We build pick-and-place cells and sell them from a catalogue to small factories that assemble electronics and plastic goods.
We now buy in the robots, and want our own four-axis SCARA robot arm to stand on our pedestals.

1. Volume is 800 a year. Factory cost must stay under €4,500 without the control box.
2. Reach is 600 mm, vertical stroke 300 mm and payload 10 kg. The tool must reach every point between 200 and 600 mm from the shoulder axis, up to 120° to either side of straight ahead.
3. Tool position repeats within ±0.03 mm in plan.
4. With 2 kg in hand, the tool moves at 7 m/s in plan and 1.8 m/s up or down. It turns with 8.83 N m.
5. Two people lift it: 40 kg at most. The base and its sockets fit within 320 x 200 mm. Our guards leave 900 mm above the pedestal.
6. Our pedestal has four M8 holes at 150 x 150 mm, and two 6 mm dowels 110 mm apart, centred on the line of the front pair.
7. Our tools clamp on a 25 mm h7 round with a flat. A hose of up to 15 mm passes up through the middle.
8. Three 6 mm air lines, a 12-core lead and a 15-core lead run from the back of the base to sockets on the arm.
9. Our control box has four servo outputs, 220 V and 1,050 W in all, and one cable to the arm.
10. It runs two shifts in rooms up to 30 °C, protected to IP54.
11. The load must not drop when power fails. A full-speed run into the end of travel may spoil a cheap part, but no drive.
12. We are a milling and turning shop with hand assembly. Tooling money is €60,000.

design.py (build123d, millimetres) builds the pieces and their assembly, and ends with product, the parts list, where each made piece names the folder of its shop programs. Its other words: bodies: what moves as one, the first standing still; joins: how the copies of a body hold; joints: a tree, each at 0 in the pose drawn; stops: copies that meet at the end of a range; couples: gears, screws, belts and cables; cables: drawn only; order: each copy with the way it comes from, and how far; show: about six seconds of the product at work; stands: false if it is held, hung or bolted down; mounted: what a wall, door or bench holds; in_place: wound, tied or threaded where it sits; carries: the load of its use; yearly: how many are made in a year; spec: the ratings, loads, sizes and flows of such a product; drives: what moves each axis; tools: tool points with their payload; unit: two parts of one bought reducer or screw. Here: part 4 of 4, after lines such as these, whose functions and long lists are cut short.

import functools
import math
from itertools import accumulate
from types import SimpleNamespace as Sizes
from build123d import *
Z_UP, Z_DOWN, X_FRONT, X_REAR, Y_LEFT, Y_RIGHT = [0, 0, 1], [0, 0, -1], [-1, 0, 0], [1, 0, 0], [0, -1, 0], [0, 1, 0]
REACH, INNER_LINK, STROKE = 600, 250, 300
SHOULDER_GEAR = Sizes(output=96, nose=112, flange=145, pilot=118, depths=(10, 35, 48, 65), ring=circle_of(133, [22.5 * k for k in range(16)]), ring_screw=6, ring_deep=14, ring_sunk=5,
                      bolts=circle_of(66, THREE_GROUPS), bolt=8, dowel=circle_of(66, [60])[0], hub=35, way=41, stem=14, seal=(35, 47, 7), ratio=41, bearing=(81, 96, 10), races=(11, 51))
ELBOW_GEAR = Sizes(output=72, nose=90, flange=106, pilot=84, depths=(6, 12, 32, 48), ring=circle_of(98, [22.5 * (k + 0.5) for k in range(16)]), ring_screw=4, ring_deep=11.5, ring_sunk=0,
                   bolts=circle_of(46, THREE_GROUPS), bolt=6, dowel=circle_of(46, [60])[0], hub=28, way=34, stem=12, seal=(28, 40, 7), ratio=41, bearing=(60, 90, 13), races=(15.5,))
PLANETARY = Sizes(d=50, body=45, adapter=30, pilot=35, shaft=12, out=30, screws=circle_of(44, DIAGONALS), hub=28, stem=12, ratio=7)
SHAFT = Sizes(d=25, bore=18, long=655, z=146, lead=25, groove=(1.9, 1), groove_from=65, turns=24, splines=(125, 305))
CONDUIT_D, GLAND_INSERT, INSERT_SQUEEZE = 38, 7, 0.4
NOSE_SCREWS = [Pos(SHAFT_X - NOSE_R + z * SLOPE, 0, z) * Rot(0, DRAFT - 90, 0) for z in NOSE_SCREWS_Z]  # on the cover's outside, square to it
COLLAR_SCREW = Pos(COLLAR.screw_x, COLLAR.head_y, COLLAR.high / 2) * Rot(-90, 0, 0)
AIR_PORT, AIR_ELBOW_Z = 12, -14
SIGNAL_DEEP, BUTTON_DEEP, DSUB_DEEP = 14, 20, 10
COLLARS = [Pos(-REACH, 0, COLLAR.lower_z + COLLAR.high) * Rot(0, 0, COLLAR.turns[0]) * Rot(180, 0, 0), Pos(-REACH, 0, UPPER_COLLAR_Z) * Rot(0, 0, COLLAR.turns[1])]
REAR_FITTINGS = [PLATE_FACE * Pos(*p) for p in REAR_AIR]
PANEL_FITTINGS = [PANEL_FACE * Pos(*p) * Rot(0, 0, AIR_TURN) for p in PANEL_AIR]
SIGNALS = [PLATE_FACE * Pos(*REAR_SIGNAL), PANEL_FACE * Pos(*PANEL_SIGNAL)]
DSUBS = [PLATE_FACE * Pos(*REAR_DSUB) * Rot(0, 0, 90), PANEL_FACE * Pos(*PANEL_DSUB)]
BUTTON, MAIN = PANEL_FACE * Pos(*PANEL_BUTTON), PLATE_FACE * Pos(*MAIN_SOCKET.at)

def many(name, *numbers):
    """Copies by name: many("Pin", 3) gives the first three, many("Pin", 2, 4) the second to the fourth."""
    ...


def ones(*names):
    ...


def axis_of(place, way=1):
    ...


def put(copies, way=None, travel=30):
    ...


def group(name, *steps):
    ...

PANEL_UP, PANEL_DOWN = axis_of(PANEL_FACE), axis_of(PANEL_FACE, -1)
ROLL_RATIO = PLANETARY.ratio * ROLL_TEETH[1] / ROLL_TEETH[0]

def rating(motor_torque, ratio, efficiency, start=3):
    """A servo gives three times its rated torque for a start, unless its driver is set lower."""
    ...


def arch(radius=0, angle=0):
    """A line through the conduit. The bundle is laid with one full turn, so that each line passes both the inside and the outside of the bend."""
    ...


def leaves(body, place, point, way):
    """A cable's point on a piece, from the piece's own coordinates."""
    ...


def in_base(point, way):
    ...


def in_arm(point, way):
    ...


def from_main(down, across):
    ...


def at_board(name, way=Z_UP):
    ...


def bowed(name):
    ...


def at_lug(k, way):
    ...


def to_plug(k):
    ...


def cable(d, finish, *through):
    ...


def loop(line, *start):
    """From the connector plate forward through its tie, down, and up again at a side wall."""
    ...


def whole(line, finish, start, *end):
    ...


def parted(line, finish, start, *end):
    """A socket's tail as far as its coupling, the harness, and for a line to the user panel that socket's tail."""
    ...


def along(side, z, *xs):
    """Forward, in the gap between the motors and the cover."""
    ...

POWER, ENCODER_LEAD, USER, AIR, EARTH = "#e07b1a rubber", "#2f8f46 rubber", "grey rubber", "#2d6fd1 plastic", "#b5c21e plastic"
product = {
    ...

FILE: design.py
    "couples": [
        {"follows": "shoulder rotor", "drive": "shoulder", "ratio": SHOULDER_GEAR.ratio, "between": ["Shoulder input gear-1", "Shoulder reducer output-1"], "unit": True},
        {"follows": "elbow rotor", "drive": "elbow", "ratio": -ELBOW_GEAR.ratio, "between": ["Elbow input gear-1", "Elbow reducer output-1"], "unit": True},
        # The screw nut, and the lift motor with it, also turns once for each turn of the roll, so that the shaft keeps its height; only its share of the lift is listed
        {"follows": "screw nut", "drive": "lift", "ratio": -360 / SHAFT.lead, "between": ["Screw nut-1", "Shaft-1"], "unit": True},
        {"follows": "lift rotor", "drive": "screw nut", "between": ["Lift motor pulley-1", "Lift nut pulley-1"], "belt": "Lift belt-1"},
        {"follows": "roll pulley", "drive": "roll", "between": ["Roll motor pulley-1", "Roll nut pulley-1"], "belt": "Roll belt-1"},
        {"follows": "roll rotor", "drive": "roll pulley", "ratio": PLANETARY.ratio, "between": ["Planetary sun-1", "Planetary output-1"], "unit": True},
    ],
    # Three drivers are set below their motors' peak. The elbow's reducer bears 117 N m at a start, and the roll's belt 535 N.
    # Tilt on the elbow's main bearing, of the 450 N m that it bears: 60 with 10 kg at rest, 202 at the lift's peak thrust, and 340 if that comes at the elbow's top speed with the shaft down.
    # In a room at 25 C the lift's motor reaches 70 C at its rating, and 75 C with all three of the outer arm at 70 % r.m.s. Each driver trips at 85 C in its encoder.
    # The speeds are those of short strokes, above the motors' rated 3000 rpm. Where lift and roll move together, the controller holds the screw nut to its 5300 rpm.
    "drives": [
        {"joint": "shoulder", "by": ["Shoulder stator-1", "Shoulder rotor-1"], **rating(2.39, SHOULDER_GEAR.ratio, 0.85), "speed": 437},
        {"joint": "elbow", "by": ["Elbow stator-1", "Elbow rotor-1"], **rating(1.27, ELBOW_GEAR.ratio, 0.85, start=2.25), "speed": 650},
        {"joint": "lift", "by": ["Lift stator-1", "Lift rotor-1"], **rating(1.27, 2000 * math.pi / SHAFT.lead, 0.9, start=1.8), "speed": 2200, "brake": True, "with": "roll"},
        {"joint": "roll", "by": ["Roll stator-1", "Roll rotor-1"], **rating(0.64, ROLL_RATIO, 0.925, start=1.8), "speed": 2045, "brake": True},
    ],
    "tools": [{"on": "Shaft-1", "at": [-REACH, 0, SHAFT.z], "payload_kg": 10}],
    # Supply rails, all from the control box through the main socket:
    #   motor phases, 220 V, one driver a motor: shoulder 4.8 A (14.4 A peak), elbow 2.8 A (6.3 A), lift 2.8 A (5 A), roll 1.6 A (2.9 A); orange cables, 1.5 mm2 to the shoulder, 0.75 mm2 to the others
    #   brakes, 24 V, 0.3 A each, one output a brake: two further cores in the lift and roll motor cables
    #   encoders, 5 V, 0.6 A, one RS-485 input a driver: 16-core lead to the encoder board, and a green 6-core cable from there to each encoder
    #   encoder back-up, 3.6 V, 0.2 mA: the lithium cell on the encoder board, in the same green cables
    #   brake release button, 24 V, 10 mA: thin grey lead to a controller input
    #   screens: every motor and encoder cable is braided. A motor's screen runs from its plug's shell through its coupling's to the main socket's frame.
    #     An encoder's runs from its plug's shell to pin 7 on the encoder board, whose screen plane is bonded to the base by two standoffs, and on by the 16-core lead's braid to its pin in the main socket
    #   protective earth: main socket to the connector plate's stud, and on to the frame, the conduit bracket and the user panel; each motor by a core of its own cable
    # The main socket's power module carries 12 phases and 4 brake cores on its 20 pins, and its signal module 16 encoder cores, their screen and the button's 2 on its 25.
    # Each driver trips on overload. On the emergency stop and guard inputs, in the control box, the drivers brake at peak torque and are then cut (stop category 1);
    # without power they short the motors' phases, and both brakes close.
    # For the user: three 6 mm air lines, a 12-core line and a 15-core line, from the connector plate to the panel.
    # The insert in the arm's gland grips the lines. They lie greased and loose in the conduit and the standpipe, and draw up to 31 mm from their loops in the base.
    # Behind its loop each cable is tied to a bracket, and each air line is held by its fitting.
    # They twist over 0.95 m, from the insert to the base: 165 degrees a metre at the end of the elbow's range, and 240 at most. All are torsion cables for 360 degrees a metre.
    "cables": [
        cable(CONDUIT_D, "#141414 plastic", *arch()),
        cable(8, POWER, from_main(14, 13), in_base((77, 8, 107), X_FRONT), in_base((51, -18, 107), Y_LEFT), in_base((50, -44, 81), Z_DOWN), to_plug(0)),
        cable(7, ENCODER_LEAD, from_main(-16, 12), in_base((95, 14, 120), (-0.98, 0.2, 0)), in_base((66, 20, 88), Z_DOWN), at_board("main", Z_DOWN)),
        cable(5, ENCODER_LEAD, at_board("shoulder"), in_base((82, -32, 36), (-0.95, -0.3, 0)), in_base((67, -35, 34), (-1, 0, -0.15)), to_plug(1)),
        cable(3, EARTH, from_main(-26, -8), in_base((152, -28, 130), Z_UP), at_lug(0, Z_DOWN)),
        whole("earth", EARTH, loop("earth", at_lug(0, Z_UP), in_base((154, -14, 134), (0, -0.3, -0.95)), in_base((163, -27, 109), (0, -0.3, -0.95))), in_arm((50, -12, 190), Z_DOWN), at_lug(3, Z_DOWN)),
        cable(3, EARTH, at_lug(3, Z_UP), in_arm((52, -18, 190), Z_UP), in_arm((16, -17, 244), X_FRONT), at_lug(1, Z_DOWN)),
        cable(3, EARTH, at_lug(1, Z_UP), in_arm((-15, -18, 248), X_FRONT), *along(-1, 250, -55, -100), in_arm((-150, -8, 228), (-0.85, 0.5, -0.1)), at_lug(2, Z_DOWN)),
        *parted("elbow power", POWER, from_main(-3.5, 11.5), in_arm((40, 39, 147), Z_DOWN), to_plug(2)),
        whole("elbow encoder", ENCODER_LEAD, bowed("elbow"), in_arm((35, 37, 166), Z_DOWN), to_plug(3)),
        *parted("lift power", POWER, from_main(-3.5, 2), *along(-1, 157, -58), to_plug(4)),
        whole("lift encoder", ENCODER_LEAD, bowed("lift"), *along(-1, 208, -55), to_plug(5)),
        *parted("roll power", POWER, from_main(-3.5, -7.5), to_plug(6)),
        whole("roll encoder", ENCODER_LEAD, bowed("roll"), to_plug(7)),
        *parted("D-sub", USER, leaves("base", DSUBS[0], (0, 0, -DSUB_DEEP), Z_DOWN), *along(-1, 221, -112), in_arm((-145, -24, 226), (-0.85, 0.5, 0.1)), leaves("outer arm", DSUBS[1], (0, 0, -DSUB_DEEP), Z_UP)),
        *parted("signal", USER, leaves("base", SIGNALS[0], (0, 0, -SIGNAL_DEEP), Z_DOWN), *along(1, 195, -170), leaves("outer arm", SIGNALS[1], (0, 0, -SIGNAL_DEEP), Z_UP)),
        *parted("button", USER, from_main(-12.5, -14), *along(1, 204, -95), in_arm((-139, 29, 222.5), (-0.7, -0.7, 0.15)), leaves("outer arm", BUTTON, (0, 0, -BUTTON_DEEP), Z_UP)),
        *[whole(f"air {k + 1}", AIR, [leaves("base", REAR_FITTINGS[k], (0, 0, AIR_ELBOW_Z), Z_DOWN), in_base((76 + 10 * k, 38 - 7 * k, 78 + 18 * k), Z_UP)],
                *along(1, 212 + 7 * k, -55), *along(1, 231 + 7 * k, 22 * k - 172), leaves("outer arm", PANEL_FITTINGS[k], (AIR_PORT, 0, AIR_ELBOW_Z), X_FRONT)) for k in range(3)],
    ],
    # The harness is made on the bench, with its plugs and couplings, and is plugged in the arm first. The cover is passed over its free end, which is then led down the standpipe and coupled in the base.
    # No line hangs on the cover. For service the shaft is run down, and the cover is lifted 90 mm and tipped back along the conduit. Cables have no steps
    # The two nuts come on transfer tubes, which the shaft pushes out as it is run in from below. It is run through its stroke before the nut housing is screwed down and the lift's belt is tensioned.
    "order": [
        put("Base-1"),
        group("shoulder motor", put(ones("Shoulder stator", "Shoulder rotor", "Shoulder encoder")), put("Key 6-1", Y_RIGHT), put("Shoulder input gear-1", Z_UP, 40), put("Hub set screw-1", Y_RIGHT)),
        group("shoulder adapter", put("Shoulder adapter-1"), put(ones("Shoulder lip seal", "Shoulder O-ring"), Z_UP), put("Grease plug-3", X_REAR)),
        group("shoulder drive", put([*ones("Shoulder reducer case", "Shoulder reducer output"), *many("Shoulder main bearing", 2)]),
              put("Dowel-1", Z_UP),  # pressed while the output's back is open and stands on a ring anvil, so that the main bearings take none of the force
              put("@shoulder adapter", Z_DOWN), put(many("Shoulder adapter screw", 6), Z_DOWN, 40),
              put("@shoulder motor", Z_DOWN, 90), put(many("Shoulder motor screw", 4), Z_DOWN, 130), put("Output O-ring-1", Z_UP)),
        put("@shoulder drive", Z_UP, 180), put(many("Shoulder ring screw", 16), Z_UP, 65),  # the reducer's flange is bedded in liquid gasket
        put(ones("Motor plug", "Encoder plug"), X_REAR, 15),
        put("Box lid-1", Z_UP, 40), put([*many("Lid screw", 4), "Pipe O-ring-1"], Z_UP),
        group("standpipe", put("Pipe flange-1"), put("Standpipe-1", Z_UP)), put("@standpipe", Z_UP, 40), put(many("Pipe screw", 4), Z_UP),
        group("inner arm", put("Inner arm-1"), put([*many("Stop bush", 2), "Grease plug-1"], Z_UP), put(many("Stop ring", 2), Z_UP), put(many("Stop screw", 2), Z_UP, 50),
              put(["Shoulder stop ring-1", "Grease plug-2"], Z_DOWN, 60), put("Shoulder stop bush-1", Z_DOWN, 80), put("Shoulder stop screw-1", Z_DOWN, 90)),
        put("@inner arm", Z_UP, 60), put(many("Shoulder screw", 9), Z_UP, 60),
        group("elbow motor", put(ones("Elbow stator", "Elbow rotor", "Elbow encoder")), put("Key 5-1", Y_LEFT), put("Elbow input gear-1", Z_DOWN, 40), put("Hub set screw-2", Y_LEFT)),
        group("elbow adapter", put("Elbow adapter-1"), put(ones("Elbow lip seal", "Elbow O-ring"), Z_DOWN), put("Grease plug-4", X_REAR),
              put(many("Locating pin", 3, 4), Y_RIGHT), put(many("Locating pin", 5, 6), Y_LEFT)),
        group("roll motor", put(ones("Roll stator", "Roll rotor", "Roll brake", "Roll encoder")), put("Key 5-3", X_FRONT), put("Planetary sun-1", Z_DOWN, 40), put("Hub set screw-3", X_FRONT)),
        group("roll drive", put(ones("Planetary case", "Planetary output")), put("Roll plate-1", Z_DOWN, 40), put(many("Gearbox screw", 4), Z_DOWN, 45), put("Key 4-1", X_FRONT),
              put("Roll motor pulley-1", Z_DOWN, 40), put("Set screw-2", X_FRONT), put("Roll belt-1", Z_DOWN), put("Roll pulley flange-1", Z_DOWN), put("Roll end screw-1", Z_DOWN),
              put("@roll motor", Z_UP, 60), put(many("Motor screw", 5, 8), Z_UP, 120)),
        group("screw nut", put("Nut housing-1"), put(["Screw nut-1", "Nut bearing-2"], Z_DOWN, 60), put(many("Flange screw", 7, 12), Z_DOWN)),
        group("lift drive", put(ones("Lift stator", "Lift rotor", "Lift brake", "Lift encoder")), put("Key 5-2", X_FRONT), put("Lift plate-1", Z_DOWN, 40), put(many("Plate screw", 4), Z_UP, 135),
              put("Lift motor pulley-1", Z_DOWN, 40), put("Set screw-1", X_FRONT), put("Lift belt-1", Z_DOWN), put("Lift pulley flange-1", Z_DOWN), put("Lift end screw-1", Z_DOWN),
              put("Lift nut pulley-1", Z_DOWN), put("@screw nut", Z_UP), put(many("Lift pulley screw", 4), Z_DOWN, 40)),
        group("lower sleeve", put("Lower sleeve-1"), put("Felt ring-1", Z_DOWN), put("Wiper-1", Z_DOWN), put("Bumper-1", Z_DOWN)),

        group("upper sleeve", put("Upper sleeve-1"), put("Felt ring-2", Z_UP), put("Wiper-2", Z_UP), put("Upper bumper-1", Z_UP)),
        group("outer arm", put("Frame-1"), put(ones("Stop block", "Drain plug"), Z_DOWN), put(many("Block screw", 2), Z_DOWN), put("Case O-ring-1", Z_DOWN, 50),
              put(ones("Elbow reducer case", "Elbow reducer output", "Elbow main bearing"), Z_DOWN, 50), put(many("Elbow ring screw", 16), Z_DOWN, 50), put(["Dowel-2", "Output O-ring-2"], Z_DOWN),
              put("@elbow adapter", Z_UP, 60), put(many("Elbow adapter screw", 4), Z_UP, 60), put("@elbow motor", Z_UP, 100), put(many("Motor screw", 4), Z_UP, 110),
              put(["Spline nut-1", "Nut bearing-1"], Z_UP, 120), put(many("Flange screw", 6), Z_UP, 80), put("Roll nut pulley-1", Z_UP, 60), put(many("Roll pulley screw", 4), Z_UP, 60),
              put([*many("Lift post", 4), *many("Roll post", 4), *many("Locating pin", 2)], Z_UP, 60),
              put("@roll drive", Z_UP, 130), put(many("Washer", 5, 8), Z_UP, 190), put(many("Post screw", 5, 8), Z_UP, 200),
              put("@lift drive", Z_UP, 190), put(many("Washer", 4), Z_UP, 160), put("Shaft-1", Z_DOWN, 580), put(many("Flange screw", 13, 16), Z_UP, 60), put(many("Post screw", 4), Z_UP, 170),
              put("@lower sleeve", Z_DOWN, 130), put(many("Sleeve screw", 3), Z_DOWN, 60), put("@upper sleeve", Z_UP, 430), put(many("Sleeve screw", 4, 6), Z_UP, 120),
              put("Stop collar-1", Z_DOWN, 80), put("Snap ring-1", Z_DOWN, 80),  # the shaft is first run down by 10 mm, for room under the bumper; the collar is slid up while the ring is sprung in, then drawn down over it
              put("Collar screw-1", axis_of(COLLARS[0] * COLLAR_SCREW), 40)),
        put("@outer arm", Z_UP, 60), put(many("Elbow screw", 9), Z_DOWN, 80), put("Elbow cap-1", Z_DOWN), put(many("Cap screw", 4), Z_DOWN),
        put("Stop collar-2", Z_UP), put("Snap ring-2", Z_UP),  # the collar is slid down while the ring is sprung in, then drawn up over it
        put("Collar screw-2", axis_of(COLLARS[1] * COLLAR_SCREW), 40),
        put("Earth lug-4", Z_UP), put("Earth screw-1", Z_UP), put(["Motor plug-2", "Encoder plug-2"], X_REAR), put([*many("Motor plug", 3, 4), *many("Encoder plug", 3, 4)], Y_LEFT),
        group("bracket", put("Conduit bracket-1"), put(many("Clinch nut M4", 5, 8), Z_DOWN), put(many("Clinch nut M4", 9, 10), Y_LEFT, 10), put(many("Clinch nut M4", 11, 12), Y_RIGHT, 10),
              put("Earth stud-2", Y_LEFT), put("Earth lug-2", Y_RIGHT, 15), put("Earth nut-2", Y_RIGHT, 15), put("Gland seal-1", Z_UP), put("Arm gland-1", Z_UP),
              put(ones("Gland nut", "Gland insert"), Z_DOWN, 40)),
        put("Bracket leg-1", Y_LEFT), put(many("Leg screw", 2), Y_LEFT), put("Bracket leg-2", Y_RIGHT), put(many("Leg screw", 3, 4), Y_RIGHT),
        put("@bracket", Z_UP, 40), put(many("Bracket screw", 2), Y_LEFT), put(many("Bracket screw", 3, 4), Y_RIGHT),
        group("panel", put("User panel-1"), put(["Earth stud-3", *many("Stand stud", 2)], PANEL_UP), put([*many("Clinch nut M3", 4), "Earth lug-3"], PANEL_DOWN), put("Earth nut-3", PANEL_DOWN),
              put("D-sub socket-2", PANEL_UP), put(many("Jack screw", 3, 4), PANEL_UP), put([*many("Jack nut", 3, 4), *many("Elbow air fitting", 3)], PANEL_DOWN), put(many("Air fitting nut", 4, 6), PANEL_UP),
              put(["Signal socket-2", "Brake button-1"], PANEL_UP), put(["Signal socket nut-2", "Button nut-1"], PANEL_DOWN), put("Panel gasket-1", PANEL_UP),
              put("Panel stand-1", PANEL_DOWN), put(many("Stand nut", 2), PANEL_DOWN)),
        put("@panel", Z_UP, 230), put(many("Stand screw", 2), Z_UP, 230), put("Signal coupling-3", Y_LEFT), put(["Signal coupling-4", "Button coupling-2"], Y_RIGHT),
        {"put": ones("Cover seal", "Turret seal"), "in_place": "wound"},
        put("Cover-1", Z_UP, 560), put(many("Cover screw", 4), Z_UP), put(many("Cover screw", 5, 6), axis_of(NOSE_SCREWS[0])), put(many("Panel screw", 4), PANEL_UP),
        put("Pipe gland-1", Z_UP),
        group("board", put("Bottom plate-1"), put(many("Standoff", 4), Z_UP), put(many("Tie stud", 2), Z_DOWN), put("Floor tie bracket-1", Z_UP), put(many("Tie nut", 2), Z_UP),
              put("Encoder board-1", Z_UP), put(many("Board screw", 4), Z_UP)),
        put("Bottom gasket-1", Z_DOWN), put("@board", Z_DOWN, 70), put(many("Base screw", 6), Z_DOWN), {"put": many("Lead tie", 3), "in_place": "tied"},
        *[{"put": copies, "path": [[0, side * 25, 0], [125, 0, 0]]} for side, copies in ((1, [*many("Power coupling", 3), "Button coupling-1"]), (-1, many("Signal coupling", 2)))],
        group("connectors", put("Connector plate-1"), put(many("Clinch nut M4", 4), X_FRONT), put([*ones("Earth stud", "D-sub socket"), *many("Tie stud", 3, 4)], X_REAR), put(many("Jack screw", 2), X_REAR), put(many("Jack nut", 2), X_FRONT),
              put(["Earth lug-1", *many("Straight air fitting", 3)], X_FRONT), put("Earth nut-1", X_FRONT), put(many("Air fitting nut", 3), X_REAR),
              put(ones("Main socket", "Signal socket"), X_REAR), put("Signal socket nut-1", X_FRONT), put(many("Socket screw", 4), X_REAR, 45),
              put("Rear tie bracket-1", X_FRONT), put(many("Tie nut", 3, 4), X_FRONT, 40), {"put": [*many("Power tie", 3), *many("Lead tie", 4, 5), "Wire tie-1"], "in_place": "tied"}),
        put("Rear gasket-1", X_REAR), put("@connectors", X_REAR, 45), put(many("Base screw", 7, 12), X_REAR),
    ],
    "show": [{"move": {"shoulder": 50, "elbow": 60}, "seconds": 1}, {"move": {"lift": -135}, "seconds": 0.6}, {"move": {"lift": 0}, "seconds": 0.6},
             {"move": {"shoulder": -85, "elbow": 105, "roll": 360}, "seconds": 1.5}, {"move": {"lift": -135}, "seconds": 0.6}, {"move": {"lift": 0}, "seconds": 0.6},
             {"move": {"shoulder": 0, "elbow": 0, "roll": 0}, "seconds": 1.1}],
    "spec": {"grams": 32000, "volts": 220, "watts": 1050, "ip": 54, "mates": [["Base-1", "holes 150"]], "loads": [{"joint": "roll", "newton_metres": 8.83}]},
    "carries": [{"on": ["Shaft-1"], "newtons": 100}],
    "stands": False, "mounted": ["Base-1"],
}
